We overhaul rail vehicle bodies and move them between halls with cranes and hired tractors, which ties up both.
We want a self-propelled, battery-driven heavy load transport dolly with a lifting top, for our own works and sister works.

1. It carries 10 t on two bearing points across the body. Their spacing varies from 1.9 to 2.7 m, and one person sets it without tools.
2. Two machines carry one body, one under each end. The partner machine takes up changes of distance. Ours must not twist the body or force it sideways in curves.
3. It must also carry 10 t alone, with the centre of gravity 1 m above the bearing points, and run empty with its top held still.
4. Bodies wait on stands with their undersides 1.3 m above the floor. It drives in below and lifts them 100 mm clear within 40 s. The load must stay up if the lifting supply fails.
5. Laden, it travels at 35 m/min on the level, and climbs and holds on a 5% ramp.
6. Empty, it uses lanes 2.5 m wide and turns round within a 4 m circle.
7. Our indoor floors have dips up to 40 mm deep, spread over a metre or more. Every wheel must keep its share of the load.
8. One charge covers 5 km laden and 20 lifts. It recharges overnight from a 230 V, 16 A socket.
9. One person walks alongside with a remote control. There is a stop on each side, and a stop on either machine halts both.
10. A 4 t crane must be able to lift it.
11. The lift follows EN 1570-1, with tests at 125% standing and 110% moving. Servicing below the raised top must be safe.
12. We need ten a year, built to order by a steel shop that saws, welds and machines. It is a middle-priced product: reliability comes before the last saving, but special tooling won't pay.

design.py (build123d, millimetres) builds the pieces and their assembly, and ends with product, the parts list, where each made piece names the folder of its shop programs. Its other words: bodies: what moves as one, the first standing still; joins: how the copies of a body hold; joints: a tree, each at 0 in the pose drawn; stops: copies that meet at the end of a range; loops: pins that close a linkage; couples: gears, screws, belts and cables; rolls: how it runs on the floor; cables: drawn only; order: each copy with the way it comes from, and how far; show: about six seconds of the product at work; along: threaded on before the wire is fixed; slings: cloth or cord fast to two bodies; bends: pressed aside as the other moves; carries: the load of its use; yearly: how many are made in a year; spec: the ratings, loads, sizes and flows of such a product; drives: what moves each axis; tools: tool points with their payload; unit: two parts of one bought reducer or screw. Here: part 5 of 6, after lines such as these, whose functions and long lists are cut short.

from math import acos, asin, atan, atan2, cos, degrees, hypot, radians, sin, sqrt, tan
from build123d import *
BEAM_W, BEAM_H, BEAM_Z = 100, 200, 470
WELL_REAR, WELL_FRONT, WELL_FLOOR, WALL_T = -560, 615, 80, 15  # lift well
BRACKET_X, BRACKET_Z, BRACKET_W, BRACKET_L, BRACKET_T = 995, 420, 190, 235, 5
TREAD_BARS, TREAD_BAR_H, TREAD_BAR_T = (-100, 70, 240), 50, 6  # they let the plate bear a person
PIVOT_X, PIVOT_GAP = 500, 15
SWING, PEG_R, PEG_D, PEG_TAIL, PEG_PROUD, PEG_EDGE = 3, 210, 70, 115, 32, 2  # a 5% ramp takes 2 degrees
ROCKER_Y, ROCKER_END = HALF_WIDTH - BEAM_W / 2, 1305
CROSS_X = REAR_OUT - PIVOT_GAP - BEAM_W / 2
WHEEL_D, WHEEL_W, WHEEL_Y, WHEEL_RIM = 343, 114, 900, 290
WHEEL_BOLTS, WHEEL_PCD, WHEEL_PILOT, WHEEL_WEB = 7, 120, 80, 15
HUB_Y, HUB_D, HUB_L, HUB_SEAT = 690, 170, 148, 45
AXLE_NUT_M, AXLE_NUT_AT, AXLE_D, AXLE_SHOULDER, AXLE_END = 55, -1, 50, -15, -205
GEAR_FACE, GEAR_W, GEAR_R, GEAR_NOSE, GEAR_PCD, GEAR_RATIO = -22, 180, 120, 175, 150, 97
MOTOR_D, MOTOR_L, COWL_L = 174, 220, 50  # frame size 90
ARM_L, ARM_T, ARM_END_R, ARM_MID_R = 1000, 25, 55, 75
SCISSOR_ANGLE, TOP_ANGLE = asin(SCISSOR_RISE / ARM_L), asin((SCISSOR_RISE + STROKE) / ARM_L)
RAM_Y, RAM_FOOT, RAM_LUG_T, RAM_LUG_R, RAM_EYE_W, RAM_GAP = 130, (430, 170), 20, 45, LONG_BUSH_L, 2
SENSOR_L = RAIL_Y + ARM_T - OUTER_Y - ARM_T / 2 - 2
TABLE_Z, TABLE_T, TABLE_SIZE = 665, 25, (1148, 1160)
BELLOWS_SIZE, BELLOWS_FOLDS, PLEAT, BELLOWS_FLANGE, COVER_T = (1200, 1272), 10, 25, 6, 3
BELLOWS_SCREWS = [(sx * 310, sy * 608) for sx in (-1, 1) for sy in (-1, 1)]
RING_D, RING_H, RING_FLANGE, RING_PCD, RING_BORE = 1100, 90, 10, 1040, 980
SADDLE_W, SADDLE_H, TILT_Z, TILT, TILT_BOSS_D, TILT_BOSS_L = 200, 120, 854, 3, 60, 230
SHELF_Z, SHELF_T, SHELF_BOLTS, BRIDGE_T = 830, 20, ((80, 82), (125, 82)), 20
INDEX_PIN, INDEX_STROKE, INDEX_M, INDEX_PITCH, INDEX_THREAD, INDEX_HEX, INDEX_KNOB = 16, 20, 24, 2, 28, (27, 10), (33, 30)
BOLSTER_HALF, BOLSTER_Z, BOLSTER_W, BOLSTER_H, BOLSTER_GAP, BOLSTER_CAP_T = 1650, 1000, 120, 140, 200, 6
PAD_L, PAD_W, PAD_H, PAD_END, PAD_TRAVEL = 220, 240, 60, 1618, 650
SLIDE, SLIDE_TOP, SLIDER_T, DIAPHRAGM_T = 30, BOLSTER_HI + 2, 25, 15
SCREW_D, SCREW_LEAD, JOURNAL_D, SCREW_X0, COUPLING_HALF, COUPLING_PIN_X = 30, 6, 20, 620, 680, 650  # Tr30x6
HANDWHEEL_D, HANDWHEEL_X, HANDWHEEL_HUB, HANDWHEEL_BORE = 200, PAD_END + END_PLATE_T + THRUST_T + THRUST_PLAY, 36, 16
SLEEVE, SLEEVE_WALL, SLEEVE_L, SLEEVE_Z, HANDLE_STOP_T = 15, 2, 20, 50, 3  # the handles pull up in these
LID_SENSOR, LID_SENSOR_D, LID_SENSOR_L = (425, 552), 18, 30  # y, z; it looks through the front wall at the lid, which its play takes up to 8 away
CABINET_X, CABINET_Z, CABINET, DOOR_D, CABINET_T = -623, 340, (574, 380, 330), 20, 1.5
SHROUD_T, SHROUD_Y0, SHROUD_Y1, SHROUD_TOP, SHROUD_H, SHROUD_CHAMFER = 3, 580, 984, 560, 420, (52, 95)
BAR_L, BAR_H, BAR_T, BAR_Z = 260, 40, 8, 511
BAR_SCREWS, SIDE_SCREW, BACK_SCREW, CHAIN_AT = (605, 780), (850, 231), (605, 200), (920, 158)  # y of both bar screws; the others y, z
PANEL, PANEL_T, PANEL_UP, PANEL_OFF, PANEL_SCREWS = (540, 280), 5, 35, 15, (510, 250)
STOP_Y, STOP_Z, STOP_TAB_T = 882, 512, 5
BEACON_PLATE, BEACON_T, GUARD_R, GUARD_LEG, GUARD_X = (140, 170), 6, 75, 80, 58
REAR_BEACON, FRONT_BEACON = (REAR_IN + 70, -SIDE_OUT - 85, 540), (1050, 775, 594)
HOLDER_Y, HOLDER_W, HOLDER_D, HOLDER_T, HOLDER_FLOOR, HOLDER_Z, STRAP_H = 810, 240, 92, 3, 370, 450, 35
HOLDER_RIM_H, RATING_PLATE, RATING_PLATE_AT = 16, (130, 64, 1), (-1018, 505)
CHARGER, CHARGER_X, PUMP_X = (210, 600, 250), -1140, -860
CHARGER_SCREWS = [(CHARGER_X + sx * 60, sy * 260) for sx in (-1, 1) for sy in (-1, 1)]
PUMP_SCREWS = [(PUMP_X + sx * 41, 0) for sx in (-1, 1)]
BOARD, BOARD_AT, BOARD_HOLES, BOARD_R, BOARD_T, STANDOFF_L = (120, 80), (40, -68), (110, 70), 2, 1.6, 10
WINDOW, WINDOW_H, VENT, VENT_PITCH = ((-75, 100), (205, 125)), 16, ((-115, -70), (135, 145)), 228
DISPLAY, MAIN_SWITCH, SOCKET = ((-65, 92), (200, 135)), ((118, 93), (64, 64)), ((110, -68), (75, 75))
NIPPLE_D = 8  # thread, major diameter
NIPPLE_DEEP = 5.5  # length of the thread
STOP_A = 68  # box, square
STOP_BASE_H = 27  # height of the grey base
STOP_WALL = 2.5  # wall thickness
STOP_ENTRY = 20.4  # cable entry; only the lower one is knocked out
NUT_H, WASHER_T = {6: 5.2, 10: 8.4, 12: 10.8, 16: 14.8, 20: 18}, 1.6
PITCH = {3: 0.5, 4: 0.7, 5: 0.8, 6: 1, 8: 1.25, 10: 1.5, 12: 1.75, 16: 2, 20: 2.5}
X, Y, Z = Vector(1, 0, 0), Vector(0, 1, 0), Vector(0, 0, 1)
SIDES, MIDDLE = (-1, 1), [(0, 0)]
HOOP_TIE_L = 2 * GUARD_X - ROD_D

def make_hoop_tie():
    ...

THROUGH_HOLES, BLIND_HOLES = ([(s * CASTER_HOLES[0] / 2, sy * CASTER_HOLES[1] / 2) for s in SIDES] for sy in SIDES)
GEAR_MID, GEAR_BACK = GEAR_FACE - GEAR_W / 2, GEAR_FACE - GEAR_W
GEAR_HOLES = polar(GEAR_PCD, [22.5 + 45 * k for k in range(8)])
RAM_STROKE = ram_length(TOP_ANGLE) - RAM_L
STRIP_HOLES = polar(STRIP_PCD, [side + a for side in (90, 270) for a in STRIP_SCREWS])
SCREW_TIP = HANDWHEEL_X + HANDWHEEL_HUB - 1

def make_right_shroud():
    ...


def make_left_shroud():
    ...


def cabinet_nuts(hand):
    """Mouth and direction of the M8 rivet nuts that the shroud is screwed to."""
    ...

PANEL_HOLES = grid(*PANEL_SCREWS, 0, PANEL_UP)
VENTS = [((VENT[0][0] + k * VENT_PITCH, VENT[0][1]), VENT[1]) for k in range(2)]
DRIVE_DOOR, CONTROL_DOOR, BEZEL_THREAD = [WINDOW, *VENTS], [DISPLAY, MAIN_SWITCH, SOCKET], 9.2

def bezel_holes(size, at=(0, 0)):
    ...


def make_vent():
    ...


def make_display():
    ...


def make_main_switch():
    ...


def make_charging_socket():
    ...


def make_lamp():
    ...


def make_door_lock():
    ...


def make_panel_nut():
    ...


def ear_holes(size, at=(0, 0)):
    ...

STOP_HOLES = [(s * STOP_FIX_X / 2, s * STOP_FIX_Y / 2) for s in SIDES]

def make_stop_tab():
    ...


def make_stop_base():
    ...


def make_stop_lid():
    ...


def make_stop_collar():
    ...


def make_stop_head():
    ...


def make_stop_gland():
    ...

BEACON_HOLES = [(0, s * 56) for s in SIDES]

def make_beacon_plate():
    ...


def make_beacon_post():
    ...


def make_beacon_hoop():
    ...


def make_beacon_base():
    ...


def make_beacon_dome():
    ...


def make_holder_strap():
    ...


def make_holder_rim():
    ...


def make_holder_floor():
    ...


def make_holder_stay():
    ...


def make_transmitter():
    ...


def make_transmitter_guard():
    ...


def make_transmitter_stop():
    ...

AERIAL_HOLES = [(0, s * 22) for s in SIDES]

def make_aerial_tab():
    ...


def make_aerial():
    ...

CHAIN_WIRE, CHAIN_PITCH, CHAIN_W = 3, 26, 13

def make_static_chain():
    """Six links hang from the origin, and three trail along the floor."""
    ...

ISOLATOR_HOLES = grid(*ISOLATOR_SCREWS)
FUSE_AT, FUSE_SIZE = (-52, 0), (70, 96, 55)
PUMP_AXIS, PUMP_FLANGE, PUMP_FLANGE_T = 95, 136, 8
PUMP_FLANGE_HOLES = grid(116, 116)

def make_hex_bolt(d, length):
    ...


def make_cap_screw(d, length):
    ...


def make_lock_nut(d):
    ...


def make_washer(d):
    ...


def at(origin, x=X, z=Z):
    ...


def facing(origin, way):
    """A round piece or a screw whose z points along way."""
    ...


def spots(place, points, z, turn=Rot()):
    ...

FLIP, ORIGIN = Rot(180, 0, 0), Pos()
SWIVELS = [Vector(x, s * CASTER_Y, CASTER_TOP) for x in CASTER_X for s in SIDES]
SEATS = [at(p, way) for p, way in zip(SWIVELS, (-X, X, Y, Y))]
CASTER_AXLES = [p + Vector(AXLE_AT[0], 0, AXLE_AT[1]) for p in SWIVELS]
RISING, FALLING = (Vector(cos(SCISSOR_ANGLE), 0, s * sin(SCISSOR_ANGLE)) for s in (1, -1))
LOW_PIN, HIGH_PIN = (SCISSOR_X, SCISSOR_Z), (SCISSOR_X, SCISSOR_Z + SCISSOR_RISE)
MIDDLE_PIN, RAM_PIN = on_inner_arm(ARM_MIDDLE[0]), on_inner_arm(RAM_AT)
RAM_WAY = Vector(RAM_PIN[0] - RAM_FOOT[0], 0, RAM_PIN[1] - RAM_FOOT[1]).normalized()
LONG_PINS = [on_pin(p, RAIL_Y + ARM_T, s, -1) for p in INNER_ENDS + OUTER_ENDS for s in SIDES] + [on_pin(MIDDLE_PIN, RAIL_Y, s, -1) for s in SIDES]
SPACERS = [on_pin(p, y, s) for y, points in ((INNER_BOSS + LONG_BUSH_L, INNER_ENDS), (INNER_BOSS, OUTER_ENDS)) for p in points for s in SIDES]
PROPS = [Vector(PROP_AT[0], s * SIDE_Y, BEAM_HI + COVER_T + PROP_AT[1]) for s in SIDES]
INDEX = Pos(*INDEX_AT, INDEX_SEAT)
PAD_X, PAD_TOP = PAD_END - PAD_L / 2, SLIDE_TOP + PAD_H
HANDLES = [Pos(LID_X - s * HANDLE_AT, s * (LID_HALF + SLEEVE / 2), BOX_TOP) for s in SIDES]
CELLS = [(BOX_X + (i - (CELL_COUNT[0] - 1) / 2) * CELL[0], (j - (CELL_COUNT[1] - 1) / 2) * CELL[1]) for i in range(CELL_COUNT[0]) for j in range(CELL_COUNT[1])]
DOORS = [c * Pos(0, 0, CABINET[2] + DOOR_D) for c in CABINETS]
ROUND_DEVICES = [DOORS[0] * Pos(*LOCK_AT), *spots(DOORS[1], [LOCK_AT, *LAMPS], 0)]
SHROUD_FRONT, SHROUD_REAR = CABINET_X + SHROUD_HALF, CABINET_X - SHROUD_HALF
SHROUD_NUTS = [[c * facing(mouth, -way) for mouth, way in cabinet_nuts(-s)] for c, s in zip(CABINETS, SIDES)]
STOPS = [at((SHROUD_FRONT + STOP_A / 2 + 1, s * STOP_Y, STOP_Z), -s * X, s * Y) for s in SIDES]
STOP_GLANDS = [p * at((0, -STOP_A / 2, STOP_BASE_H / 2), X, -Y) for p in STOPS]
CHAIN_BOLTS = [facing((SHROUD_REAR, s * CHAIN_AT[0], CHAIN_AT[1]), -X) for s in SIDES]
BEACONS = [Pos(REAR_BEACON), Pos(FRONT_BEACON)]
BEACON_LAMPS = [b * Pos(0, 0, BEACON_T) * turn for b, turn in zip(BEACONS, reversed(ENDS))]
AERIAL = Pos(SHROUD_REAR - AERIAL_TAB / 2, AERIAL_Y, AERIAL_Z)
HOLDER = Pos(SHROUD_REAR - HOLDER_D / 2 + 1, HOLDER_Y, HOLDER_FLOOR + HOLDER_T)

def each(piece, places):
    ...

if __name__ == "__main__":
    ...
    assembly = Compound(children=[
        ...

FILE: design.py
        *each(make_vent(), spots(DOORS[0], [place for place, _ in VENTS], 0)),  # Vent
        DOORS[1] * Pos(*DISPLAY[0]) * make_display(),  # Display-1
        DOORS[1] * Pos(*MAIN_SWITCH[0]) * make_main_switch(),  # Main switch-1
        DOORS[1] * Pos(*SOCKET[0]) * make_charging_socket(),  # Charging socket-1
        *each(make_cap_screw(4, 10), [q for d, devices in zip(DOORS, (DRIVE_DOOR, CONTROL_DOOR)) for place, size in devices for q in spots(d, bezel_holes(size, place), -CABINET_T, FLIP)]),  # Bezel screw
        *each(make_door_lock(), ROUND_DEVICES[:2]),  # Door lock
        ROUND_DEVICES[2] * make_lamp(),  # Ready lamp-1
        ROUND_DEVICES[3] * make_lamp(),  # Fault lamp-1
        *each(make_panel_nut(), [p * Pos(0, 0, -CABINET_T) * FLIP for p in ROUND_DEVICES]),  # Panel nut
        at((CABINET_X, -SHROUD_Y0, SHROUD_TOP), X, -Z) * make_right_shroud(),  # Right shroud-1
        at((CABINET_X, SHROUD_Y0, SHROUD_TOP), -X, -Z) * make_left_shroud(),  # Left shroud-1
        *each(make_hex_bolt(8, 25), [p * Pos(0, 0, SHROUD_T + BAR_T) for nuts in SHROUD_NUTS for p in nuts[:3]]),  # Bar bolt
        *each(make_hex_bolt(8, 16), [p * Pos(0, 0, SHROUD_T) for nuts in SHROUD_NUTS for p in nuts[3:]]),  # Shroud bolt
        *each(make_stop_tab(), [p * Pos(0, 0, -STOP_TAB_T) for p in STOPS]),  # Stop tab
        *each(make_stop_base(), STOPS),  # Stop base
        *each(make_stop_lid(), STOPS),  # Stop lid
        *each(make_stop_collar(), STOPS),  # Stop collar
        *each(make_stop_head(), STOPS),  # Stop head
        *each(make_cap_screw(4, 8), [q for p in STOPS for q in spots(p, STOP_HOLES, STOP_WALL)]),  # Stop screw
        *each(make_stop_gland(), STOP_GLANDS),  # Stop gland
        *each(make_static_chain(), [at((SHROUD_REAR - CHAIN_WIRE / 2, s * CHAIN_AT[0], CHAIN_AT[1] + 3.2), -s * Y) for s in SIDES]),  # Static chain
        *each(make_washer(6), [p * Pos(0, 0, CHAIN_WIRE) for p in CHAIN_BOLTS]),  # Chain washer
        *each(make_hex_bolt(6, 16), [p * Pos(0, 0, CHAIN_WIRE + WASHER_T) for p in CHAIN_BOLTS]),  # Chain bolt
        *each(make_lock_nut(6), [p * Pos(0, 0, -SHROUD_T) * FLIP for p in CHAIN_BOLTS]),  # Chain nut
        at((SHROUD_REAR - HOLDER_D, HOLDER_Y, HOLDER_Z + STRAP_H / 2), Y, X) * make_holder_strap(),  # Holder strap-1
        at((SHROUD_REAR - HOLDER_D, HOLDER_Y, HOLDER_FLOOR + HOLDER_RIM_H / 2), Y, X) * make_holder_rim(),  # Holder rim-1
        Pos(SHROUD_REAR - (HOLDER_D - HOLDER_T) / 2, HOLDER_Y, HOLDER_FLOOR) * make_holder_floor(),  # Holder floor-1
        at((SHROUD_REAR - HOLDER_D / 2, HOLDER_Y + HOLDER_W / 2, HOLDER_FLOOR), -X, Y) * make_holder_stay(),  # Holder stay-1
        HOLDER * make_transmitter(),  # Transmitter-1
        HOLDER * make_transmitter_guard(),  # Transmitter guard-1
        HOLDER * make_transmitter_stop(),  # Transmitter stop-1
        AERIAL * make_aerial_tab(),  # Aerial tab-1
        AERIAL * Pos(0, 0, HOLDER_T) * make_aerial(),  # Aerial-1
        *each(make_cap_screw(4, 12), spots(AERIAL, AERIAL_HOLES, 0, FLIP)),  # Aerial screw
        at((*FRONT_BEACON[:2], BRACKET_Z), Z, Y) * make_beacon_post(),  # Beacon post-1
        *each(make_beacon_plate(), BEACONS),  # Beacon plate
        *each(make_beacon_hoop(), [b * at((s * GUARD_X, 0, BEACON_T), Y) for b in BEACONS for s in SIDES]),  # Beacon hoop
        *each(make_hoop_tie(), [b * facing((-HOOP_TIE_L / 2, y, BEACON_T + z), X) for b in BEACONS for y, z in ((-GUARD_R, 66), (GUARD_R, 66), (0, GUARD_LEG + GUARD_R))]),  # Hoop tie
        *each(make_beacon_base(), BEACON_LAMPS),  # Beacon base
        *each(make_beacon_dome(), BEACON_LAMPS),  # Beacon dome
        *each(make_cap_screw(5, 10), [q for b in BEACONS for q in spots(b, BEACON_HOLES, BEACON_T + 5)]),  # Beacon screw
    ])


# ---------------------------------------------------------------- product
YELLOW = "#f2a30c paint"  # RAL 1028
GREY, LIGHT_GREY = "#c5c7c4 paint", "#c5c7c4 plastic"  # RAL 7035
S355, S235, ALLOY, WEAR = "structural steel S355", "mild steel S235", "alloy steel 42CrMo4", "wear steel 450 HB"


def made(material, finish, names):
    return {name: {"folder": name.lower().replace(" ", "_"), "material": material, "finish": finish} for name in names.split(", ")}


def standard(size, names):
    return {name: {"bought": size, "finish": "zinc steel"} for name in names.split(", ")}


def bought(what, material, finish, grams, *threads):
    return {"bought": what, "material": material, "finish": finish, "grams": grams, **({"threads": [t for row in threads for t in row]} if threads else {})}


def thread(d, points, z0, z1, male=False, pitch=None):
    return [{"male": male, "d": d, "pitch": pitch or PITCH[d], "from": [x, y, z0], "to": [x, y, z1]} for x, y in points]


def cabinet_threads(hand):
    return thread(6, PANEL_HOLES, PANEL_OFF, CABINET_T) + [{"male": False, "d": 8, "pitch": PITCH[8], "from": list(p), "to": list(p + way * 14)} for p, way in cabinet_nuts(hand)]


def bezel_threads(device):
    return thread(4, bezel_holes(device[1]), 0, BEZEL_THREAD)


CASTER = "heavy swivel castor, top plate 200 x 140, polyurethane wheel 300 x 100, 92 Shore A, 3000 kg"
DRIVE_WHEEL = "polyurethane drive wheel 343 x 114, 7 holes on 120, 3600 kg"
GEARMOTOR = "helical-bevel gearbox i 97, 1550 N m and 2300 peak, hollow shaft 50, with induction motor 1.5 kW 230 V, 10 N m spring brake 24 V with varistor and hand release, and encoder, both mounted outside the fan cowl"
TAPER_BEARING = "taper roller bearing 32212, 60 x 110 x 29.75"
CYLINDER = "single-acting hydraulic cylinder 100/56 x 240, eye ends 50 wide, bored 44 H7, 200 bar, with hose-burst valve and breather"
BELLOWS = "lift table bellows 1200 x 1272, 10 folds, 320 stroke, with end frames"
SLEWING_RING = "ball slewing ring bearing 1100 x 90, double flange, 210 kN axial"
PLUNGER = "spring indexing plunger M24 x 2, hardened pin 16, stroke 20, with knob and rest position"
ENCODER = "absolute rotary encoder 58 mm, 24 V, 13 bit"
RIGHT_SCREW, LEFT_SCREW = (f"lead screw Tr30x6 {hand} hand, ends machined, with flanged bronze nut" for hand in ("right", "left"))
STOP_STATION = "emergency stop station 68 x 68, 40 mm head, 2 NC"
BEACON = "LED beacon 24 V 6 W, amber, with sounder"
TRANSMITTER = "radio transmitter with two joysticks, start button and two-channel mushroom stop, EN 62745"
DRIVE_CASE, CONTROL_CASE = (f"steel enclosure 574 x 380 x 350 with hinged, sealed door and earth studs, made to measure for {name}" for name in ("A1", "A2"))
ISOLATOR_CASE = "steel enclosure 190 x 200 x 120 with hinged lid"
METER = "inspection window 205 x 125 with digital voltage and discharge display 48 V"
PANEL_THREAD, PG_PITCH = thread(22, MIDDLE, 0, -14, True, 1), 1.41

pieces = {
    **made(S355, YELLOW, "Side member, Rear member, Beam cap, Outrigger, Outrigger web, Outrigger end, Stub, Stub tie, Lifting eye, Front wall, Rear wall, Base tube, Base lug"),
    **made(S355, YELLOW, "Pivot pin, Pivot boss, Stop peg, Right tube, Left tube, Right arm, Left arm, Mitre plate, Knee plate, Rocker post, Hub, Buffer cap, Stay arm, Stay post, Stay lug"),
    **made(S355, YELLOW, "Cross beam, Caster seat, Caster gusset, Inner arm, Outer arm, Arm boss, Short boss, Thrust tube, Tie tube, Cylinder lug, Table, Table rib"),
    **made(S355, YELLOW, "Pin keeper, Rest block, Ring block, Service prop, Prop lug, Cheek flange, End block"),
    **made(S355, YELLOW, "Outrigger tie, Stub cap, Peg tie, Peg eye, Stay seat, Index lug, Index plate"),
    **made(WEAR, YELLOW, "Base rail, Table rail"),  # the rollers press their tracks with up to 1,000 MPa
    **made(S355, YELLOW, "Cheek, Foot, Foot gusset, Saddle, Tilt boss, Shelf, Shelf gusset, Bridge, Bolster tube, Bolster cap, Top flange, Bottom flange, Diaphragm, Hanger, Hanger rib, End plate, Pad, Slider, Guide"),
    **made(S235, YELLOW, "Battery bay, Bay stop, Cable hook, Tread bar, Bay lip, Bracket, Rear tray, Apron, Fender, Cabinet bar, Hitch, Hitch top, Hitch shelf, Front guard, Table cover, Bellows base, Ring disc, Disc strip, Disc hub"),
    **made(S235, YELLOW, "Battery box, Box end, Side rim, Front rim, Rim cap, Lid guide, Lid, Lid handle, Handle sleeve, Handle stop, Right shroud, Left shroud, Stop tab, Holder strap, Holder floor, Holder stay, Aerial tab"),
    **made(S235, YELLOW, "Beacon post, Beacon plate, Beacon hoop, Hoop tie, Rear stop, Tread ledge, Holder rim"),
    **made("steel DC01", YELLOW, "Tread plate"),
    **made(S355, "ground steel", "Slide"),
    **made(S235, "zinc steel", "Hitch pin, Hitch handle, Rocker cap, Cross beam cap, Guard tab, End washer, Torque washer, Backing, Coupling tube, Drive panel, Control panel, Pin spacer"),
    **made(S355, "black paint", "Torque arm, Torque pin"),
    **made(S235, "black paint", "Foot guard"),
    **made(ALLOY, "blackened steel", "Axle, Seal sleeve, Roller, Long pin, Short pin, Tilt pin"),
    **made("phosphor bronze", "bronze", "Pivot bush, Thrust washer, Screw washer"),
    **made("stainless steel 304", "stainless steel", "Scale"),
    **made("rubber NR", "black rubber", "Facing"),
    **made("FR4", "green plastic", "Output board"),
    **standard("ISO4017 M6x12", "Tread screw, Base screw"), **standard("ISO4017 M6x16", "Chain bolt"),
    **standard("ISO4017 M8x12", "Guard screw, Cabinet bolt, Earth screw"), **standard("ISO4017 M8x16", "Charger bolt, Shroud bolt"), **standard("ISO4017 M8x25", "Bar bolt"),
    **standard("ISO4017 M10x20", "Pump bolt"), **standard("ISO4017 M10x25", "Torque screw"), **standard("ISO4017 M10x35", "Cross beam cap bolt, Guide bolt"), **standard("ISO4017 M10x55", "Bridge bolt"),
    **standard("ISO4017 M12x22", "Caster screw"), **standard("ISO4017 M12x25", "Torque arm bolt"), **standard("ISO4017 M12x45", "Caster bolt"),
    **standard("ISO4017 M16x35", "Lower ring bolt"), **standard("ISO4017 M16x40", "Wheel bolt, End bolt"), **standard("ISO4017 M16x55", "Upper ring bolt"), **standard("ISO4017 M20x180", "Caster axle bolt"),

    **standard("ISO4762 M3x6", "Board screw"), **standard("ISO4762 M4x8", "Stop screw"), **standard("ISO4762 M4x10", "Bezel screw"), **standard("ISO4762 M4x12", "Aerial screw"),
    **standard("ISO4762 M5x8", "Unit screw"), **standard("ISO4762 M5x10", "Bellows screw, Strip screw, Beacon screw, Mount screw"), **standard("ISO4762 M5x16", "Encoder screw"),
    **standard("ISO4762 M6x12", "Panel screw"), **standard("ISO4762 M6x20", "Flange screw, Nut screw"),
    **standard("ISO4762 M6x16", "Cover screw, Disc screw, Handwheel screw, Isolator screw"),
    **standard("ISO4762 M8x25", "Buffer screw"), **standard("ISO4762 M8x70", "Backing screw"), **standard("ISO4762 M10x25", "Rocker cap screw"), **standard("ISO4762 M12x45", "End plate screw"),
    **standard("ISO7089 M8", "Backing washer"), **standard("ISO4026 M4x10", "Set screw"), **standard("ISO7089 M6", "Chain washer"),
    **standard("ISO7040 M6", "Chain nut"), **standard("ISO7040 M10", "Bridge nut"), **standard("ISO7040 M12", "Caster nut"), **standard("ISO4032 M16", "Ring nut"), **standard("ISO7040 M20", "Caster axle nut"),
    "Grease nipple": bought("grease nipple M8x1, DIN 71412 A, straight", "zinc steel", "zinc steel", 4.4, thread(NIPPLE_D, MIDDLE, 0, -NIPPLE_DEEP, True, 1)),
    "Corner buffer": bought("rubber dock buffer 96 x 80 x 200 with moulded-in steel sleeves", "rubber", "black rubber", 1100),
    "Caster top": bought(CASTER, "steel", "zinc steel", 2900),
    "Caster fork": bought(CASTER, "steel", "zinc steel", 6600),
    "Caster wheel": bought(CASTER, "cast iron", "#8d949b paint", 15000),
    "Caster tread": bought(CASTER, "polyurethane", "#6b4238 plastic", 1900),
    "Wheel centre": bought(DRIVE_WHEEL, "cast iron", "#55524f paint", 24000),
    "Wheel tread": bought(DRIVE_WHEEL, "polyurethane", "#6b5048 plastic", 3700),
    "Bearing cup": bought(TAPER_BEARING, "bearing steel 100Cr6", "ground steel", 380),
    "Bearing cone": bought(TAPER_BEARING, "bearing steel 100Cr6", "ground steel", 770),
    "Shaft seal": bought("rotary shaft seal 90 x 110 x 12, type A, nbr", "rubber", "black rubber", 83),
    "Axle nut": bought("bearing lock nut KMK 11, M55 x 2, self-locking", "steel", "blackened steel", 160, thread(AXLE_NUT_M, MIDDLE, 0, 11, pitch=2)),
    "Axle key": bought("parallel key DIN 6885 A 14 x 9 x 160", "steel C45", "steel", 155),
    "Gear case": bought(GEARMOTOR, "cast iron", "#2b2e31 paint", 29000, thread(12, GEAR_HOLES, GEAR_FACE, GEAR_FACE - 18)),
    "Gear output": bought(GEARMOTOR, "steel", "steel", 13000),
    "Motor stator": bought(GEARMOTOR, "aluminium", "#2b2e31 paint", 12000),
    "Motor rotor": bought(GEARMOTOR, "steel", "steel", 6000),
    "Motor brake": bought(GEARMOTOR, "steel", "zinc steel", 3600),
    "Motor encoder": bought(GEARMOTOR, "aluminium", "aluminium", 350),
    "Motor cowl": bought(GEARMOTOR, "cast iron", "#2b2e31 paint", 1500),
    "Torque bush": bought("polyurethane top-hat bush 22 x 32 x 25, flange 40 x 26, 90 Shore A", "polyurethane", "#b8791c plastic", 40),
    "Long bush": bought("wrapped composite bush 40 x 44 x 50", "mild steel strip with sintered bronze and PTFE lining", "tin-plated steel", 99),
    "Short bush": bought("wrapped composite bush 40 x 44 x 25", "mild steel strip with sintered bronze and PTFE lining", "tin-plated steel", 50),
    "Circlip": {**bought("shaft circlip DIN 471 40 x 1.75, groove 37.5 x 1.85", "spring steel", "blackened spring steel", 6), "flexible": True},
    "Pin shim": bought("shim washer DIN 988 40 x 50 x 1", "steel", "steel", 5.5),
    "Cylinder barrel": bought(CYLINDER, "steel", "black paint", 16000),
    "Cylinder rod": bought(CYLINDER, "steel, hard chromed", "chrome", 12500),
    "Lift sensor": bought("inductive proximity switch M12 x 1, flush, 4 mm range, 24 V, with lock nut", "brass", "nickel", 30, thread(12, MIDDLE, ARM_T - SENSOR_L, ARM_T, True, 1)),
    "Lid sensor": bought("inductive proximity switch M18 x 1, flush, 12 mm range, 24 V, normally closed, with lock nut", "brass", "nickel", 55, thread(LID_SENSOR_D, MIDDLE, 0, -WALL_T, True, 1)),
    "Bellows": bought(BELLOWS, "fabric", "#d9cc1e plastic", 2000),
    "Bellows frame": bought(BELLOWS, "aluminium", "#d9cc1e paint", 2500, thread(5, BELLOWS_SCREWS, 0, BELLOWS_FLANGE)),
    "Bellows washer": bought("heavy washer DIN 7349 M5, 15 x 2", "zinc steel", "zinc steel", 2.4),
    "Pump block": bought("power pack manifold with gear pump 7 l/min, check valve, relief valve 150 bar, and seated lowering valve 24 V with flow regulator", "aluminium", "aluminium", 5500, thread(10, [(x - PUMP_X, y) for x, y in PUMP_SCREWS], 0, 22),
                         [{"male": False, "d": 6, "pitch": 1, "from": [x, s * 45, PUMP_AXIS + z], "to": [x, s * 27, PUMP_AXIS + z]} for x, z in PUMP_FLANGE_HOLES for s in SIDES]),
    "Pump motor": bought("power pack motor 48 V DC 2.2 kW with starter relay 24 V", "steel", "black paint", 12000),
    "Oil tank": bought("power pack oil tank 6 l with breather, filled", "steel", "black paint", 8000),
    "Lower ring": bought(SLEWING_RING, "steel C45", "black paint", 42000),
    "Upper ring": bought(SLEWING_RING, "steel C45", "black paint", 28000),
    "Ring nipple": bought(SLEWING_RING, "steel", "red plastic", 6),
    "Index body": bought(PLUNGER, "steel", "blackened steel", 100, thread(INDEX_M, MIDDLE, 0, -INDEX_THREAD, True, INDEX_PITCH)),
    "Index plunger": bought(PLUNGER, "hardened steel, PA6 knob", "blackened steel", 75),
    "Slew encoder": bought(ENCODER, "aluminium", "aluminium", 420),
    "Encoder shaft": bought(ENCODER, "stainless steel", "steel", 40),
    "Encoder coupling": bought("double-loop encoder coupling 48 x 48, bores 10, 3.2 radial offset, with clamp hubs", "steel hubs, polyester loops", "dark grey plastic", 60),
    "Encoder spindle": bought("precision shaft 10 h8 x 80", "stainless steel", "ground steel", 50),
    "Tilt buffer": bought("polyurethane rubber spring 80 x 96, 90 Shore A, 1000 N/mm, with M12 stud", "rubber", "black rubber", 600, thread(12, MIDDLE, 0, -BRIDGE_T, True)),
    "Screw bush": bought("flanged bush 20 x 26 x 20, CuSn12", "bronze", "bronze", 39),
    "Right lead screw": bought(RIGHT_SCREW, "steel C45", "steel", 4600, thread(6, MIDDLE, SCREW_TIP, SCREW_TIP - 18)),
    "Left lead screw": bought(LEFT_SCREW, "steel C45", "steel", 4500, thread(6, MIDDLE, HANDWHEEL_X, HANDWHEEL_X - 18)),
    "Right lead nut": bought(RIGHT_SCREW, "bronze", "bronze", 520),
    "Left lead nut": bought(LEFT_SCREW, "bronze", "bronze", 520),
    "Guard pin": bought("spring pin ISO 8752 8 x 14", "spring steel", "blackened steel", 3),
    "Prop pin": bought("spring pin ISO 8752 12 x 40", "spring steel", "blackened steel", 21),
    "Rating plate": bought("self-adhesive rating plate 130 x 64", "aluminium", "black paint", 22),
    "Coupling pin": bought("spring pin ISO 8752 6 x 30", "spring steel", "blackened steel", 4),
    "Handwheel key": bought("parallel key DIN 6885 A 5 x 5 x 25", "steel C45", "steel", 5),
    "Handwheel": bought("two-spoke handwheel 200, bore 16 with keyway, folding handle", "PA6-GF30", "black plastic", 750),
    "Handwheel washer": bought("large washer 6.4 x 24 x 2", "steel", "blackened steel", 7),
    "Cell": bought("lead-acid traction cell 6 PzS 360, 2 V 360 Ah", "PP", "#3a3d40 plastic", 22000),
    "Edge trim": bought("edge protector clip profile for 2 mm sheet", "PVC", "black plastic", 20),
    "Isolator box": bought(ISOLATOR_CASE, "steel", GREY, 1600, thread(6, ISOLATOR_HOLES, 0, 12), thread(5, ear_holes(FUSE_SIZE, FUSE_AT), 10, CABINET_T)),
    "Isolator lid": bought(ISOLATOR_CASE, "steel", GREY, 700),
    "Main fuse": bought("two-pole holder with M8 studs for strip fuses DIN 43560, 160 A, 80 V DC", "PA6-GF30 V0", "dark grey plastic", 400),
    "Charger": bought("battery charger 48 V 50 A, 230 V mains, with drive-away interlock contact and a release input that feeds a 24 V proximity switch, in a steel case", "steel", GREY, 24000, thread(8, [(x - CHARGER_X, y) for x, y in CHARGER_SCREWS], 0, 16)),
    "Drive cabinet": bought(DRIVE_CASE, "steel", GREY, 10500, cabinet_threads(1)),
    "Drive door": bought(DRIVE_CASE, "steel", GREY, 2500),
    "Control cabinet": bought(CONTROL_CASE, "steel", GREY, 10500, cabinet_threads(-1)),
    "Control door": bought(CONTROL_CASE, "steel", GREY, 2700),
    "Step-up converter": bought("two-way DC converter 48 V to 325 V, 5 kW, with 24 V auxiliary output", "aluminium", "aluminium", 7000),
    "Inverter": bought("vector inverter 2.2 kW, 325 V DC link, 11 A and 16 A peak, encoder input, safe torque off", "PC-ABS V0", "dark grey plastic", 1800),
    "Controller": bought("programmable controller 24 V with CAN and battery voltage input", "PC-ABS V0", "dark grey plastic", 450),
    "Safety relay": bought("two-channel safety relay 24 V with five inputs, monitored reset and six contacts", "PC-ABS V0", "yellow plastic", 600),
    "Receiver": bought("radio receiver 24 V with pair link and two-channel stop contacts", "PC-ABS V0", "orange plastic", 500),
    "Control supply": bought("DC converter 48 V to 24 V, 240 W", "aluminium", "aluminium", 900),
    "Contactor": bought("two-pole DC contactor 48 V 200 A with M8 studs, coil 24 V", "PA6-GF30 V0", "black plastic", 800),
    "Fuse block": bought("fuse holder 80 V DC with fuses 63 A, 10 A and 1 A", "PA6-GF30 V0", LIGHT_GREY, 250),
    "Mains breaker": bought("two-pole circuit breaker C16 with 30 mA residual current trip, 230 V", "PA6-GF30 V0", LIGHT_GREY, 220),
    **{f"{name} entry": bought("membrane cable entry plate 160 x 64 with strain relief, IP 54", "rubber EPDM", "black rubber", 130) for name in ("Drive", "Control")},
    **{f"{name} grommet": bought("membrane grommet for a 60 mm hole, with strain relief", "rubber EPDM", "black rubber", 30) for name in ("Isolator", "Beacon")},
    "Tie mount": bought("screw mount for cable ties, 15 x 22, hole 5.5", "PA66", "black plastic", 2),
    "Tray grommet": bought("open grommet 160 x 64 for 4 mm sheet", "rubber EPDM", "black rubber", 25),
    "Standoff": bought("hexagon standoff M3 x 10, male and female", "brass", "nickel", 2, thread(3, MIDDLE, 0, -6, True), thread(3, MIDDLE, STANDOFF_L, STANDOFF_L - 7)),
    "Window": bought(METER, "PC", LIGHT_GREY, 450, bezel_threads(WINDOW)),
    "Window flap": bought(METER, "PC", "clear", 80),
    "Vent": bought("filter fan 135 x 145, 24 V 5 W", "ABS V0", LIGHT_GREY, 420, bezel_threads(VENT)),
    "Display": bought("touch panel 7 inch, 24 V 8 W", "PC-ABS V0", "#2f3235 plastic", 650, bezel_threads(DISPLAY)),
    "Main switch": bought("rotary cam switch 0-1, 20 A, plate 64 x 64", "PA6-GF30 V0", "#2f3235 plastic", 160, bezel_threads(MAIN_SWITCH)),
    "Charging socket": bought("panel inlet 230 V 16 A with hinged cover", "PA6 V0", "#7b8085 plastic", 130, bezel_threads(SOCKET)),
    "Door lock": bought("quarter-turn enclosure lock, double bit", "zinc", "black paint", 70, PANEL_THREAD),
    "Ready lamp": bought("signal lamp 22 mm, LED, 24 V, green", "PC", "#149a8c plastic", 20, PANEL_THREAD),
    "Fault lamp": bought("signal lamp 22 mm, LED, 24 V, red", "PC", "red plastic", 20, PANEL_THREAD),
    "Panel nut": bought("lock nut M22 x 1", "brass", "nickel", 9, thread(22, MIDDLE, 0, 5, pitch=1)),
    "Stop base": bought(STOP_STATION, "ABS", LIGHT_GREY, 71, [{"male": False, "d": STOP_ENTRY, "pitch": PG_PITCH, "from": [0, -STOP_A / 2, STOP_BASE_H / 2], "to": [0, STOP_WALL - STOP_A / 2, STOP_BASE_H / 2]}]),
    "Stop lid": bought(STOP_STATION, "ABS", "#e8cf1c plastic", 40),
    "Stop collar": bought(STOP_STATION, "PA6", "#e8cf1c plastic", 14),
    "Stop gland": bought("cable gland Pg 13.5 for a 6 mm cable", "PA6", LIGHT_GREY, 8, thread(STOP_ENTRY, MIDDLE, 0, -8, True, PG_PITCH)),
    "Stop head": bought(STOP_STATION, "PA6", "red plastic", 14),
    "Static chain": bought("link chain DIN5685-C 3 x 26, 9 links, zinc-plated", "mild steel", "zinc steel", 34),
    "Transmitter": bought(TRANSMITTER, "PA6-GF30", "#e0501c plastic", 1300),
    "Transmitter guard": bought(TRANSMITTER, "PA6-GF30", "black plastic", 400),
    "Transmitter stop": bought(TRANSMITTER, "PA6", "red plastic", 15),
    "Aerial": bought("dome aerial 2.4 GHz", "ASA", "white plastic", 90, thread(4, AERIAL_HOLES, 0, 10)),
    "Beacon base": bought(BEACON, "PC", "#dcdcd8 plastic", 180),
    "Beacon dome": bought(BEACON, "PC", "#f2650a plastic", 70),
}
pieces["Axle"]["threads"] = thread(AXLE_NUT_M, MIDDLE, AXLE_SHOULDER, 0, True, 2)


def one(name, *numbers):
    return [f"{name}-{k}" for k in numbers or (1,)]


def run(name, last, first=1):
    return one(name, *range(first, last + 1))


def nth(k, names, each_has=1):
    """The copies of these pieces that belong to the k-th of several like assemblies."""
    return [copy for name in names.split(", ") for copy in run(name, k * each_has, (k - 1) * each_has + 1)]


def joined(how, these, those):
    """Pairs two lists of copies; the shorter one is spread evenly over the longer."""
    count = max(len(these), len(those))
    return [[these[k * len(these) // count], those[k * len(those) // count], how] for k in range(count)]


def welds(these, *others):
    return [join for those in others for join in joined("weld", these, those)]


def clips(*numbers):
    return one("Pin shim", *numbers) + one("Circlip", *numbers)


def seat_copies(k):
    return nth(k, "Caster seat, Caster top, Corner buffer") + nth(k, "Caster gusset, Buffer screw, Caster screw, Caster bolt, Caster nut", 2)


HANDS = {1: "right", 2: "left"}
CORNERS = {1: "front right", 2: "front left", 3: "rear right", 4: "rear left"}
TUBES, ARMS = one("Right tube") + one("Left tube"), one("Right arm") + one("Left arm")
SHROUDS, STUB_ENDS = one("Right shroud") + one("Left shroud"), one("Stub cap") + one("Beam cap", 5)
bodies = {
    "frame": run("Side member", 2),
    **{f"{hand} rocker": nth(k, "Grease nipple, Mitre plate, Knee plate, Rocker post, Hub, Buffer cap, Stay seat, Stay arm, Stay post, Stay lug, Pivot boss, Peg eye, Gear case, Motor stator, Motor brake, Motor encoder, Motor cowl")
       + nth(k, "Torque arm, Torque pin, Torque bush, Torque washer, Torque screw") + nth(k, "Pivot bush, Bearing cup, Shaft seal", 2) + nth(k, "Torque arm bolt", len(GEAR_HOLES)) + [TUBES[k - 1], ARMS[k - 1]] + seat_copies(k) for k, hand in HANDS.items()},
    **{f"{hand} wheel": nth(k, "Axle, Seal sleeve, Axle nut, Axle key, Wheel centre, Wheel tread, Gear output, End washer, End bolt") + nth(k, "Bearing cone", 2) + nth(k, "Wheel bolt", WHEEL_BOLTS) for k, hand in HANDS.items()},
    **{f"{hand} rotor": nth(k, "Motor rotor") for k, hand in HANDS.items()},
    "cross beam": one("Cross beam") + one("Beam cap", 3, 4) + nth(3, "Pivot boss, Grease nipple, Peg eye") + nth(3, "Pivot bush", 2) + seat_copies(3) + seat_copies(4),
    **{f"{corner} fork": nth(k, "Caster fork, Foot guard, Caster axle bolt, Caster axle nut") + nth(k, "Guard tab, Guard pin", 2) for k, corner in CORNERS.items()},
    **{f"{corner} caster": nth(k, "Caster wheel, Caster tread") for k, corner in CORNERS.items()},
    **{f"{hand} handle": nth(k, "Lid handle") + nth(k, "Handle stop", 2) for k, hand in HANDS.items()},
    "inner arms": nth(1, "Inner arm, Arm boss", 2) + one("Thrust tube") + nth(1, "Short boss, Long bush, Cylinder lug, Roller, Short bush, Pin spacer", 4) + run("Long bush", 14, 11) + one("Long pin", 3, 4, 9, 10)
    + run("Thrust washer", 8) + run("Thrust washer", 20, 17) + one("Short pin", 3, 4) + one("Pin keeper", 7, 8) + clips(3, 4, 9, 10, 13, 14),
    "outer arms": run("Outer arm", 2) + one("Tie tube") + run("Short boss", 10, 5) + run("Long bush", 10, 5) + nth(2, "Roller, Short bush, Pin spacer", 4) + run("Thrust washer", 16, 9) + one("Long pin", 7, 8) + clips(7, 8),
    **{f"{hand} barrel": nth(k, "Cylinder barrel") + one("Long bush", 14 + k) for k, hand in HANDS.items()},
    **{f"{hand} rod": nth(k, "Cylinder rod") + one("Long bush", 16 + k) for k, hand in HANDS.items()},
    **{f"{hand} prop": nth(k, "Service prop") for k, hand in HANDS.items()},
    "table": nth(1, "Table, Table cover, Lower ring, Slew encoder") + run("Table rib", 2) + nth(1, "Table rail, Rest block, Ring block, Index plate, Encoder screw", 4) + one("Long pin", 5, 6) + one("Pin keeper", 3, 4) + clips(5, 6)
    + one("Bellows frame", 2) + run("Cover screw", 6) + nth(2, "Bellows washer, Bellows screw", 4) + run("Lower ring bolt", 8),
    "turntable": nth(1, "Upper ring, Encoder shaft, Encoder coupling, Encoder spindle, Saddle, Tilt boss, Ring disc, Disc hub, Set screw, Index lug, Index body") + nth(1, "Cheek, Cheek flange, Bridge, Tilt buffer, Disc strip", 2) + nth(1, "Foot, Shelf, Shelf gusset, Disc screw", 4)
    + nth(1, "Ring nipple, Upper ring bolt, Ring nut, Foot gusset, Bridge bolt, Bridge nut", 8) + run("Strip screw", len(STRIP_HOLES)) + one("Long bush", 19, 20),
    "plunger": one("Index plunger"),
    "bolster": nth(1, "Tilt pin, Top flange, Bottom flange") + nth(3, "End washer, End bolt") + nth(1, "Bolster tube, Hanger, Scale, End plate, Screw bush", 2)
    + nth(1, "Bolster cap, Diaphragm, Hanger rib, Slide, End block", 4) + run("End plate screw", 8),
    "spindle": nth(1, "Right lead screw, Left lead screw, Coupling tube, Handwheel key, Handwheel") + nth(1, "Coupling pin, Screw washer, Handwheel washer, Handwheel screw", 2),
    **{f"{end} pad": nth(k, "Pad, Backing, Facing, Guide") + nth(k, "Slider, Backing washer, Backing screw", 2) + nth(k, "Guide bolt", 3) + nth(k, "Nut screw", 4) + one(nut) for k, end, nut in ((1, "front", "Right lead nut"), (2, "rear", "Left lead nut"))},
}

# All welds are MAG. Screws in tapped holes are set with thread-locking compound.
joins = [
    *welds(run("Side member", 2), one("Rear member"), one("Front wall"), one("Rear wall"), run("Outrigger", 2), one("Lifting eye", 3, 4), run("Cabinet bar", 2), run("Cable hook", 6), one("Rear tray")),
    *welds(one("Rear member"), one("Beam cap", 1, 2), one("Pivot pin", 3), one("Stop peg", 3), one("Apron"), one("Hitch"), one("Beacon plate", 1), one("Tread ledge")),
    *welds(run("Outrigger", 2), run("Outrigger web", 2), run("Outrigger end", 2), run("Stub", 2)),
    *welds(run("Outrigger tie", 2), one("Front wall"), run("Outrigger", 2)),
    *welds(run("Pivot pin", 2), run("Outrigger end", 2), run("Outrigger web", 2)),
    *welds(run("Stub", 2), STUB_ENDS, run("Lifting eye", 2), run("Stub tie", 2), run("Stop peg", 2), run("Peg tie", 2)),
    *welds(run("Outrigger end", 2), run("Stop peg", 2), run("Peg tie", 2)),
    *welds(run("Base rail", 4), one("Front wall"), one("Rear wall")),
    *welds(run("Pin keeper", 8), run("Base rail", 2) + run("Table rail", 2) + one("Base lug", 2, 3) + one("Cylinder lug", 2, 3)),
    *welds(one("Bellows base"), run("Prop lug", 4)),
    *welds(one("Base tube"), run("Base lug", 4), one("Front wall"), one("Base rail", 3, 4)),
    *welds(one("Battery bay"), one("Front wall"), one("Bay lip"), run("Bay stop", 6), run("Rear stop", 2), run("Bracket", 2), run("Stub tie", 2)),
    *welds(one("Apron"), one("Rear tray"), run("Fender", 2)),
    *welds(one("Hitch"), one("Hitch top"), one("Hitch shelf")),
    *welds(one("Hitch pin"), one("Hitch handle")),
    *welds(one("Beacon post"), one("Bracket", 2), one("Beacon plate", 2)),
    *welds(run("Beacon hoop", 4), run("Beacon plate", 2)),
    *welds(run("Hoop tie", 6), one("Beacon hoop", 1, 3), one("Beacon hoop", 2, 4)),
    *welds(TUBES, run("Mitre plate", 2), run("Pivot boss", 2), run("Peg eye", 2), run("Buffer cap", 2), run("Stay seat", 2), run("Caster seat", 2), run("Caster gusset", 4)),
    *welds(ARMS, run("Mitre plate", 2), run("Knee plate", 2)),
    *welds(run("Rocker post", 2), run("Knee plate", 2), run("Hub", 2)),
    *welds(run("Stay seat", 2), run("Stay arm", 2)),
    *welds(run("Stay post", 2), run("Stay arm", 2), run("Stay lug", 2)),
    *welds(one("Cross beam"), one("Beam cap", 3, 4), one("Pivot boss", 3), one("Peg eye", 3), one("Caster seat", 3, 4), run("Caster gusset", 8, 5)),
    *welds(run("Torque arm", 2), run("Torque pin", 2)),
    *welds(run("Caster seat", 4), run("Caster gusset", 8)),
    *welds(run("Foot guard", 4), run("Guard tab", 8)),
    *welds(run("Inner arm", 2), one("Thrust tube"), run("Arm boss", 2), *[nth(k, "Short boss", 2) for k in (1, 2)]),
    *welds(one("Thrust tube"), run("Cylinder lug", 4)),
    *welds(run("Outer arm", 2), one("Tie tube"), *[nth(k, "Short boss", 2) for k in (3, 4, 5)]),
    *welds(one("Table"), run("Table rail", 4), run("Table rib", 2), run("Rest block", 4), run("Ring block", 4), run("Index plate", 4)),
    *welds(run("Cheek", 2), one("Saddle"), run("Cheek flange", 2), run("Foot", 4), run("Foot gusset", 8), run("Shelf", 4), run("Shelf gusset", 4)),
    *welds(run("Foot", 4), run("Foot gusset", 8)),
    *welds(run("Shelf", 4), run("Shelf gusset", 4)),
    *welds(one("Saddle"), one("Tilt boss")),
    *welds(one("Index lug"), one("Cheek flange", 2), one("Foot", 4)),
    *welds(one("Ring disc"), one("Disc hub")),
    *welds(run("Bolster tube", 2), one("Top flange"), one("Bottom flange"), *[one("Diaphragm", k) for k in (1, 2, 3, 4)], *[nth(k, name, 2) for name in ("Bolster cap", "Slide", "End block") for k in (1, 2)]),
    *welds(run("Hanger", 2), one("Bottom flange"), run("Hanger rib", 4)),
    *welds(run("Pad", 2), run("Slider", 4)),
    *welds(run("Box end", 2), one("Battery box"), run("Side rim", 2)),
    *welds(one("Front rim"), one("Battery box"), run("Rim cap", 2)),
    *welds(run("Side rim", 2), run("Lid guide", 4)),
    *welds(one("Tread plate"), run("Tread bar", len(TREAD_BARS))),
    *welds(run("Handle sleeve", 4), one("Lid")),
    *welds(run("Handle stop", 4), run("Lid handle", 2)),
    *welds(SHROUDS, run("Stop tab", 2)),
    *welds(one("Left shroud"), one("Holder strap"), one("Holder rim"), one("Holder floor"), one("Aerial tab")),
    *welds(one("Holder stay"), one("Holder strap"), one("Holder rim")),
    *joined("press", run("Pivot bush", 6), run("Pivot boss", 3)),
    *joined("press", run("Bearing cup", 4), run("Hub", 2)),
    *joined("press", run("Shaft seal", 4), run("Hub", 2)),
    *joined("press", run("Bearing cone", 4), run("Axle", 2)),
    *joined("press", run("Long bush", 10), run("Short boss", 10)),
    *joined("press", run("Long bush", 14, 11), run("Arm boss", 2)),
    *joined("press", run("Long bush", 18, 15), run("Cylinder barrel", 2) + run("Cylinder rod", 2)),
    *joined("press", one("Long bush", 19, 20), one("Tilt boss")),
    *joined("press", run("Short bush", 8), run("Roller", 8)),
    *joined("press", run("Prop pin", 2), run("Prop lug", 4)),
    *joined("press", run("Screw bush", 2), run("End plate", 2)),
    *joined("press", run("Guard pin", 8), run("Guard tab", 8)),
    *joined("press", run("Guard pin", 8), run("Caster fork", 4)),
    *joined("press", run("Coupling pin", 2), one("Coupling tube")),
    *joined("glue", one("Bellows"), run("Bellows frame", 2)),
    *joined("glue", run("Facing", 2), run("Backing", 2)),
    *joined("glue", run("Scale", 2), one("Bolster tube", 2)),
    *joined("glue", one("Rating plate"), one("Side member", 2)),
    *joined("clamp", one("Edge trim"), one("Lid")),
    *joined("clamp", one("Encoder coupling"), nth(1, "Encoder shaft, Encoder spindle")),
    *joined("snap", nth(1, "Drive entry, Control entry, Isolator grommet, Beacon grommet"), nth(1, "Drive cabinet, Control cabinet") + run("Bracket", 2)),
    *joined("snap", run("Tray grommet", 2), one("Rear tray")),
    *joined("rests", one("Battery box"), one("Battery bay")),
    *joined("rests", run("Cell", len(CELLS)), one("Battery box")),
    *joined("rests", one("Lid"), run("Side rim", 2)),
    *joined("rests", one("Hitch pin"), one("Hitch top")),
    *joined("rests", one("Transmitter"), one("Holder floor")),
]


def hinge(name, on, moves, point, axis, limits=None, **more):
    return {"name": name, "type": "hinge", "on": on, "moves": moves, "at": list(point), "axis": list(axis), **({"range": limits} if limits else {}), **more}


def slide(name, on, moves, point, axis, limits, **more):
    return {**hinge(name, on, moves, point, axis, limits, **more), "type": "slide"}


def xz(point, y=0):
    return [point[0], y, point[1]]


OPENING = degrees(TOP_ANGLE - SCISSOR_ANGLE)
PAD_TURNS, HANDLE_PULL = 360 * PAD_TRAVEL / SCREW_LEAD, SLEEVE_Z - HANDLE_STOP_T
joints = [
    # The three beams swing where the floor is uneven.
    *[hinge(f"{hand} rocker", "frame", f"{hand} rocker", (PIVOT_X, s * ROCKER_Y, BEAM_Z), Y, [-SWING, SWING]) for s, hand in zip(SIDES, HANDS.values())],
    hinge("cross beam", "frame", "cross beam", (CROSS_X, 0, BEAM_Z), X, [-SWING, SWING]),
    *[hinge(f"{hand} wheel", f"{hand} rocker", f"{hand} wheel", (0, s * (HUB_Y + HUB_L / 2), WHEEL_D / 2), Y) for s, hand in zip(SIDES, HANDS.values())],
    *[hinge(f"{hand} rotor", f"{hand} rocker", f"{hand} rotor", (GEAR_NOSE + MOTOR_L / 2, s * (HUB_Y + GEAR_MID), WHEEL_D / 2), X) for s, hand in zip(SIDES, HANDS.values())],
    *[hinge(f"{corner} swivel", beam, f"{corner} fork", p - Z * 25, Z) for corner, beam, p in zip(CORNERS.values(), ("right rocker", "left rocker", "cross beam", "cross beam"), SWIVELS)],
    *[hinge(f"{corner} caster", f"{corner} fork", f"{corner} caster", p, Y) for corner, p in zip(CORNERS.values(), CASTER_AXLES)],
    hinge("inner arms", "frame", "inner arms", xz(LOW_PIN), -Y, [0, OPENING]),
    hinge("outer arms", "inner arms", "outer arms", xz(MIDDLE_PIN), Y, [0, 2 * OPENING]),
    hinge("table", "outer arms", "table", xz(HIGH_PIN), -Y, [0, OPENING]),
    *[hinge(f"{hand} barrel", "frame", f"{hand} barrel", xz(RAM_FOOT, s * RAM_Y), Y, [-3, 3]) for s, hand in zip(SIDES, HANDS.values())],
    *[slide(name, f"{hand} barrel", f"{hand} rod", xz(RAM_PIN, s * RAM_Y), RAM_WAY, [0, RAM_STROKE]) for s, hand, name in zip(SIDES, HANDS.values(), ("lift", "left rod"))],
    *[hinge(f"{hand} prop", "frame", f"{hand} prop", p, -Y, [0, 90], holds_by="hand", after={"lift": RAM_STROKE}) for p, hand in zip(PROPS, HANDS.values())],
    slide("slew lock", "turntable", "plunger", INDEX.position, Z, [0, INDEX_STROKE], holds_by=nth(1, "Index plunger, Index body")),
    hinge("slew", "table", "turntable", (0, 0, TABLE_Z + RING_H / 2), Z, holds_by=nth(1, "Index plunger, Index plate"), after={"slew lock": INDEX_STROKE}),
    hinge("tilt", "turntable", "bolster", (0, 0, TILT_Z), Y, [-TILT, TILT]),
    hinge("handwheel", "bolster", "spindle", (0, 0, BOLSTER_Z), X, [0, PAD_TURNS]),
    *[slide(f"{end} pad", "bolster", f"{end} pad", (e * PAD_X, 0, SLIDE_TOP), -e * X, [0, PAD_TRAVEL]) for e, end in ((1, "front"), (-1, "rear"))],
    *[slide(f"{hand} handle", "frame", f"{hand} handle", p.position + Z * SLEEVE_Z, Z, [0, HANDLE_PULL], holds_by="hand") for p, hand in zip(HANDLES, HANDS.values())],
]


def put(copies, way=None, travel=300):
    return {"put": copies, **({"from": list(way), "travel": travel} if way else {})}


def led(copies, *moves):
    """Put in by several straight moves, which are listed from its place outward."""
    return {"put": copies, "path": [list(move) for move in moves]}


def group(name, *steps):
    return {"group": name, "steps": list(steps)}


def both(name, first=1, travel=300, each_has=1):
    """Like pieces that come in from the two sides."""
    return [put(run(name, first + (k + 1) * each_has - 1, first + k * each_has), s * Y, travel) for k, s in enumerate(SIDES)]


def beacon_guard(k):
    return [group(f"beacon guard {k}", put(nth(k, "Beacon plate")), put(nth(k, "Beacon hoop", 2), Z), put(one("Hoop tie", 3 * k - 2), -Y), put(one("Hoop tie", 3 * k - 1), Y), put(one("Hoop tie", 3 * k), Z)),
            put([f"@beacon guard {k}"], Z)]


def caster_seat(k, inward):
    return [put(nth(k, "Caster seat"), -Z), put(nth(k, "Caster gusset", 2), inward, 100)]


def caster(k):
    out = [SEATS[k - 1] * Pos(x, y, 0) for x, y in BLIND_HOLES + THROUGH_HOLES]
    away = [(p.position - SWIVELS[k - 1]) * 2.5 for p in out]
    return [group(f"foot guard {k}", put(nth(k, "Foot guard")), put(nth(k, "Guard tab", 2), Z)),
            group(f"caster {k}", put(nth(k, "Caster top, Caster fork, Caster wheel, Caster tread")), put([f"@foot guard {k}"], -Z), put(nth(k, "Caster axle bolt"), -Y), put(nth(k, "Caster axle nut"), Y), *both("Guard pin", 2 * k - 1)),
            put([f"@caster {k}"], -Z), *[led([copy], -Z * 23, way) for copy, way in zip(nth(k, "Caster screw", 2), away)],
            *[led([copy], way) for copy, way in zip(nth(k, "Caster nut", 2), away[2:])], put(nth(k, "Caster bolt", 2), Z)]


def pivot_bushes(k, out):
    return [put(one("Pivot bush", 2 * k - 1), -out, 80), put(one("Pivot bush", 2 * k), out, 80), put(nth(k, "Grease nipple"), -Z, 60)]


def rocker(k):
    out = SIDES[k - 1] * Y
    gearmotor = nth(k, "Gear case, Gear output, Motor stator, Motor rotor, Motor brake, Motor encoder, Motor cowl")
    return [
        group(f"torque arm {k}", put(nth(k, "Torque arm")), put(nth(k, "Torque pin"), out)),
        group(f"gearmotor {k}", put(gearmotor), put([f"@torque arm {k}"], out), put(nth(k, "Torque arm bolt", len(GEAR_HOLES)), out)),
        group(f"rocker {k}", put([TUBES[k - 1]]), put(nth(k, "Pivot boss"), out), put(nth(k, "Peg eye"), -out), put(nth(k, "Buffer cap"), X), *caster_seat(k, -out),
              put(nth(k, "Mitre plate"), -X), put([ARMS[k - 1]], -out), put(nth(k, "Knee plate"), -out), put(nth(k, "Rocker post"), -Z), put(nth(k, "Hub"), -Z),
              put(nth(k, "Stay seat"), -Z), put(nth(k, "Stay arm"), -Z), put(nth(k, "Stay post"), -Z), put(nth(k, "Stay lug"), -Z), *pivot_bushes(k, out),
              put(one("Bearing cup", 2 * k - 1) + one("Bearing cone", 2 * k - 1), out), put(one("Shaft seal", 2 * k - 1), out), put(nth(k, "Axle"), out, 500),
              put(one("Bearing cup", 2 * k) + one("Bearing cone", 2 * k), -out), put(nth(k, "Seal sleeve"), -out), put(one("Shaft seal", 2 * k), -out), put(nth(k, "Axle nut"), -out),
              put(nth(k, "Axle key"), X, 100), put([f"@gearmotor {k}"], -out), put(nth(k, "End washer"), -out), put(nth(k, "End bolt"), -out),
              put(nth(k, "Torque bush"), out), put(nth(k, "Torque washer"), out), put(nth(k, "Torque screw"), out),
              put(nth(k, "Wheel centre, Wheel tread"), out), put(nth(k, "Wheel bolt", WHEEL_BOLTS), out), *caster(k), put(nth(k, "Corner buffer"), X), put(nth(k, "Buffer screw", 2), X)),
        put([f"@rocker {k}"], out, 700), put(nth(k, "Rocker cap"), out), put(nth(k, "Rocker cap screw", 4), out)]


def clipped(k, way, *way_in):
    return [led([copy], way * 10, *way_in) for copy in clips(k)]


def pinned(first, *way_in):
    """A joint of the arms, on both sides: spacer and washers by way_in, then the pin from outside, its shim and its circlip."""
    steps = []
    for k, s in enumerate(SIDES, first):
        loose = one("Pin spacer", k) * (k <= len(SPACERS)) + nth(k, "Thrust washer", 2)
        steps += [*[led([copy], *way_in) for copy in loose], put(one("Long pin", k), s * Y, 180), *clipped(k, -s * Y, *way_in)]
    return steps


def ram_pinned(first, *way_in):
    """The cylinders' pins go in from between the cylinders."""
    return [step for k, s in enumerate(SIDES, first) for step in (led(one("Short pin", k), -s * Y * 110, *way_in), *clipped(k + len(LONG_PINS), s * Y, *way_in))]


def rollers(first, *way_in):
    """The four rollers of one frame, each from the far side of its rail."""
    ways = [s * k * Y for s in SIDES for k in (1, -1)]
    return [step for k, way in enumerate(ways, first) for step in (group(f"roller {k}", put(nth(k, "Roller")), put(nth(k, "Short bush"), Y)), led([f"@roller {k}"], way * 30, *way_in))]


def outrigger(k):
    out = SIDES[k - 1] * Y
    return [group(f"outrigger {k}", put(nth(k, "Outrigger")), put(nth(k, "Outrigger web"), out), put(nth(k, "Outrigger end"), out), put(nth(k, "Pivot pin"), out)), put([f"@outrigger {k}"], out)]


def pad(k, screw):
    out = (X, -X)[k - 1]
    return group(f"pad {k}", put(nth(k, "Pad")), put(nth(k, "Slider", 2), -Z), put(one(f"{screw} lead screw") + one(f"{screw} lead nut"), -out, 400), put(nth(k, "Nut screw", 4), -out, 60),
                 put(nth(k, "Backing"), Z), put(nth(k, "Facing"), Z), put(nth(k, "Backing washer", 2), -Z), put(nth(k, "Backing screw", 2), -Z), put(nth(k, "Guide"), out), put(nth(k, "Guide bolt", 3), out),
                 *([put(one("Coupling tube"), -X), put(one("Coupling pin", 1), Z)] if k == 1 else []))


def end_plate(k):
    out = (X, -X)[k - 1]
    return [group(f"end plate {k}", put(nth(k, "End plate")), put(nth(k, "Screw bush"), -out)), put([f"@end plate {k}"], out), put(nth(k, "End plate screw", 4), out), put(nth(k, "Screw washer"), out)]


def cabinet_steps(k, name, units, unit_screws, devices, round_devices):
    out = SIDES[k - 1] * Y
    board = [put(run("Standoff", 4), out), put(one("Output board"), out), put(run("Board screw", 4), out)] * (k == 2)
    holder = [put(one("Holder floor") + one("Holder strap") + one("Aerial tab"), -X), put(one("Holder rim"), -X), put(one("Holder stay"), Y), put(one("Aerial"), Z), put(run("Aerial screw", 2), -Z, 60)] * (k == 2)
    return [
        put(one(f"{name} cabinet"), out, 500), put(nth(k, "Cabinet bolt", 2), out, 400), put(one(f"{name} entry"), out, 400),
        group(f"panel {k}", put(one(f"{name} panel")), put(units, out), put(unit_screws, out), *board), put([f"@panel {k}"], out, 400), put(nth(k, "Panel screw", 4), out, 400),
        group(f"door {k}", put(one(f"{name} door")), *[put(device, out) for device in devices], put(nth(k, "Bezel screw", 12), -out), put(round_devices, out), put(one("Panel nut", *((1,), (2, 3, 4))[k - 1]), -out)),
        put([f"@door {k}"], out),
        group(f"shroud {k}", put([SHROUDS[k - 1]]), put(nth(k, "Stop tab"), X), *holder, put(nth(k, "Stop base"), out), put(nth(k, "Stop screw", 2), out, 60),
              put(nth(k, "Stop gland"), -Z, 40), put(nth(k, "Stop lid, Stop collar, Stop head"), out),
              put(nth(k, "Static chain"), -X), put(nth(k, "Chain washer"), -X), put(nth(k, "Chain bolt"), -X), put(nth(k, "Chain nut"), X)),
        put([f"@shroud {k}"], out, 500), put(nth(k, "Bar bolt", 3), X, 60), put(nth(k, "Shroud bolt"), -X, 40)]


order = [
    # chassis weldment
    put(one("Front wall")), put(one("Base tube"), -X), put(run("Base lug", 4), -X), put(one("Pin keeper", 5, 6), Z), *both("Base rail", 3), *both("Base rail"), *both("Pin keeper"), put(one("Rear wall"), -X), *both("Side member"), put(one("Rear member"), -X),
    *both("Beam cap"), put(one("Pivot pin", 3), -X), put(one("Stop peg", 3), -X), *both("Outrigger tie"), *outrigger(1), *outrigger(2), put(one("Tread ledge"), Z),
    put(run("Stub", 2), X), put(STUB_ENDS, X), *both("Stop peg"), put(run("Peg tie", 2), Z), put(run("Lifting eye", 4), Z),
    put(one("Battery bay"), X, 600), put(run("Bay stop", 6) + run("Rear stop", 2), Z), put(run("Stub tie", 2), Z), put(one("Bay lip"), X), *both("Bracket"),
    put(one("Rear tray"), -Z), led(one("Apron"), -X * 5, -Z * 400), put(run("Fender", 2), -X), *both("Cabinet bar"), put(run("Cable hook", 6), -Z), put(one("Hitch"), Z), put(one("Hitch shelf"), -X), put(one("Hitch top"), Z),
    put(one("Beacon post"), Z), *beacon_guard(1), *beacon_guard(2),
    put(one("Tray grommet", 1), Y, 30), put(one("Tray grommet", 2), -Y, 30), put(one("Beacon grommet"), Z, 30), put(run("Earth screw", 2), -X, 60), put(one("Rating plate"), Y),
    put(run("Tie mount", 2), X, 30), put(run("Mount screw", 2), X, 30), put(one("Lid sensor"), -X, 60),
    # lift
    group("bellows base", put(one("Bellows base")), put(run("Prop lug", 4), Z)), put(["@bellows base"], Z), put(run("Base screw", 6), Z), put(run("Service prop", 2), Z), *both("Prop pin"),
    group("inner arms", put(one("Thrust tube")), put(run("Cylinder lug", 4), RISING), put(one("Pin keeper", 7, 8), Z), *both("Inner arm"), *both("Arm boss"), *both("Short boss"), *both("Short boss", 3),
          *both("Long bush"), *both("Long bush", 3), *[put(one("Long bush", k), way) for k, way in ((11, -Y), (12, -Y), (13, Y), (14, Y))]),
    group("outer arms", put(one("Tie tube")), *both("Outer arm"), *[step for name in ("Short boss", "Long bush") for first in (5, 7, 9) for step in both(name, first)]),

    *[group(f"cylinder {k}", put(nth(k, "Cylinder barrel, Cylinder rod")), put(one("Long bush", 14 + k, 16 + k), Y)) for k in HANDS],
    group("table", put(one("Table")), put(run("Table rail", 4), -Z), put(run("Table rib", 2) + run("Rest block", 4), -Z), *both("Pin keeper", 3), put(run("Ring block", 4) + run("Index plate", 4), Z)),
    group("lift", put(["@inner arms"]), put(["@outer arms"], -FALLING, 1200), *pinned(9, X * 150, Z * 400),
          *[put([f"@cylinder {k}"], -RAM_WAY, 300) for k in HANDS], *ram_pinned(3, Z * 300), put(["@table"], Z), *pinned(5, -Z * 170, -X * 300), *rollers(1, -Z * 170, X * 300), *pinned(3, -Z * 170, X * 300)),
    put(["@lift"], Z, 700), *pinned(1, -Z * 200), *rollers(5, -Z * 200), *pinned(7, -Z * 200), *ram_pinned(1, -Z * 200), put(run("Lift sensor", 2), -Y, 60),
    put(one("Bellows") + run("Bellows frame", 2), Z), put(run("Bellows washer", 4), -Z, 60), put(run("Bellows screw", 4), -Z, 60),
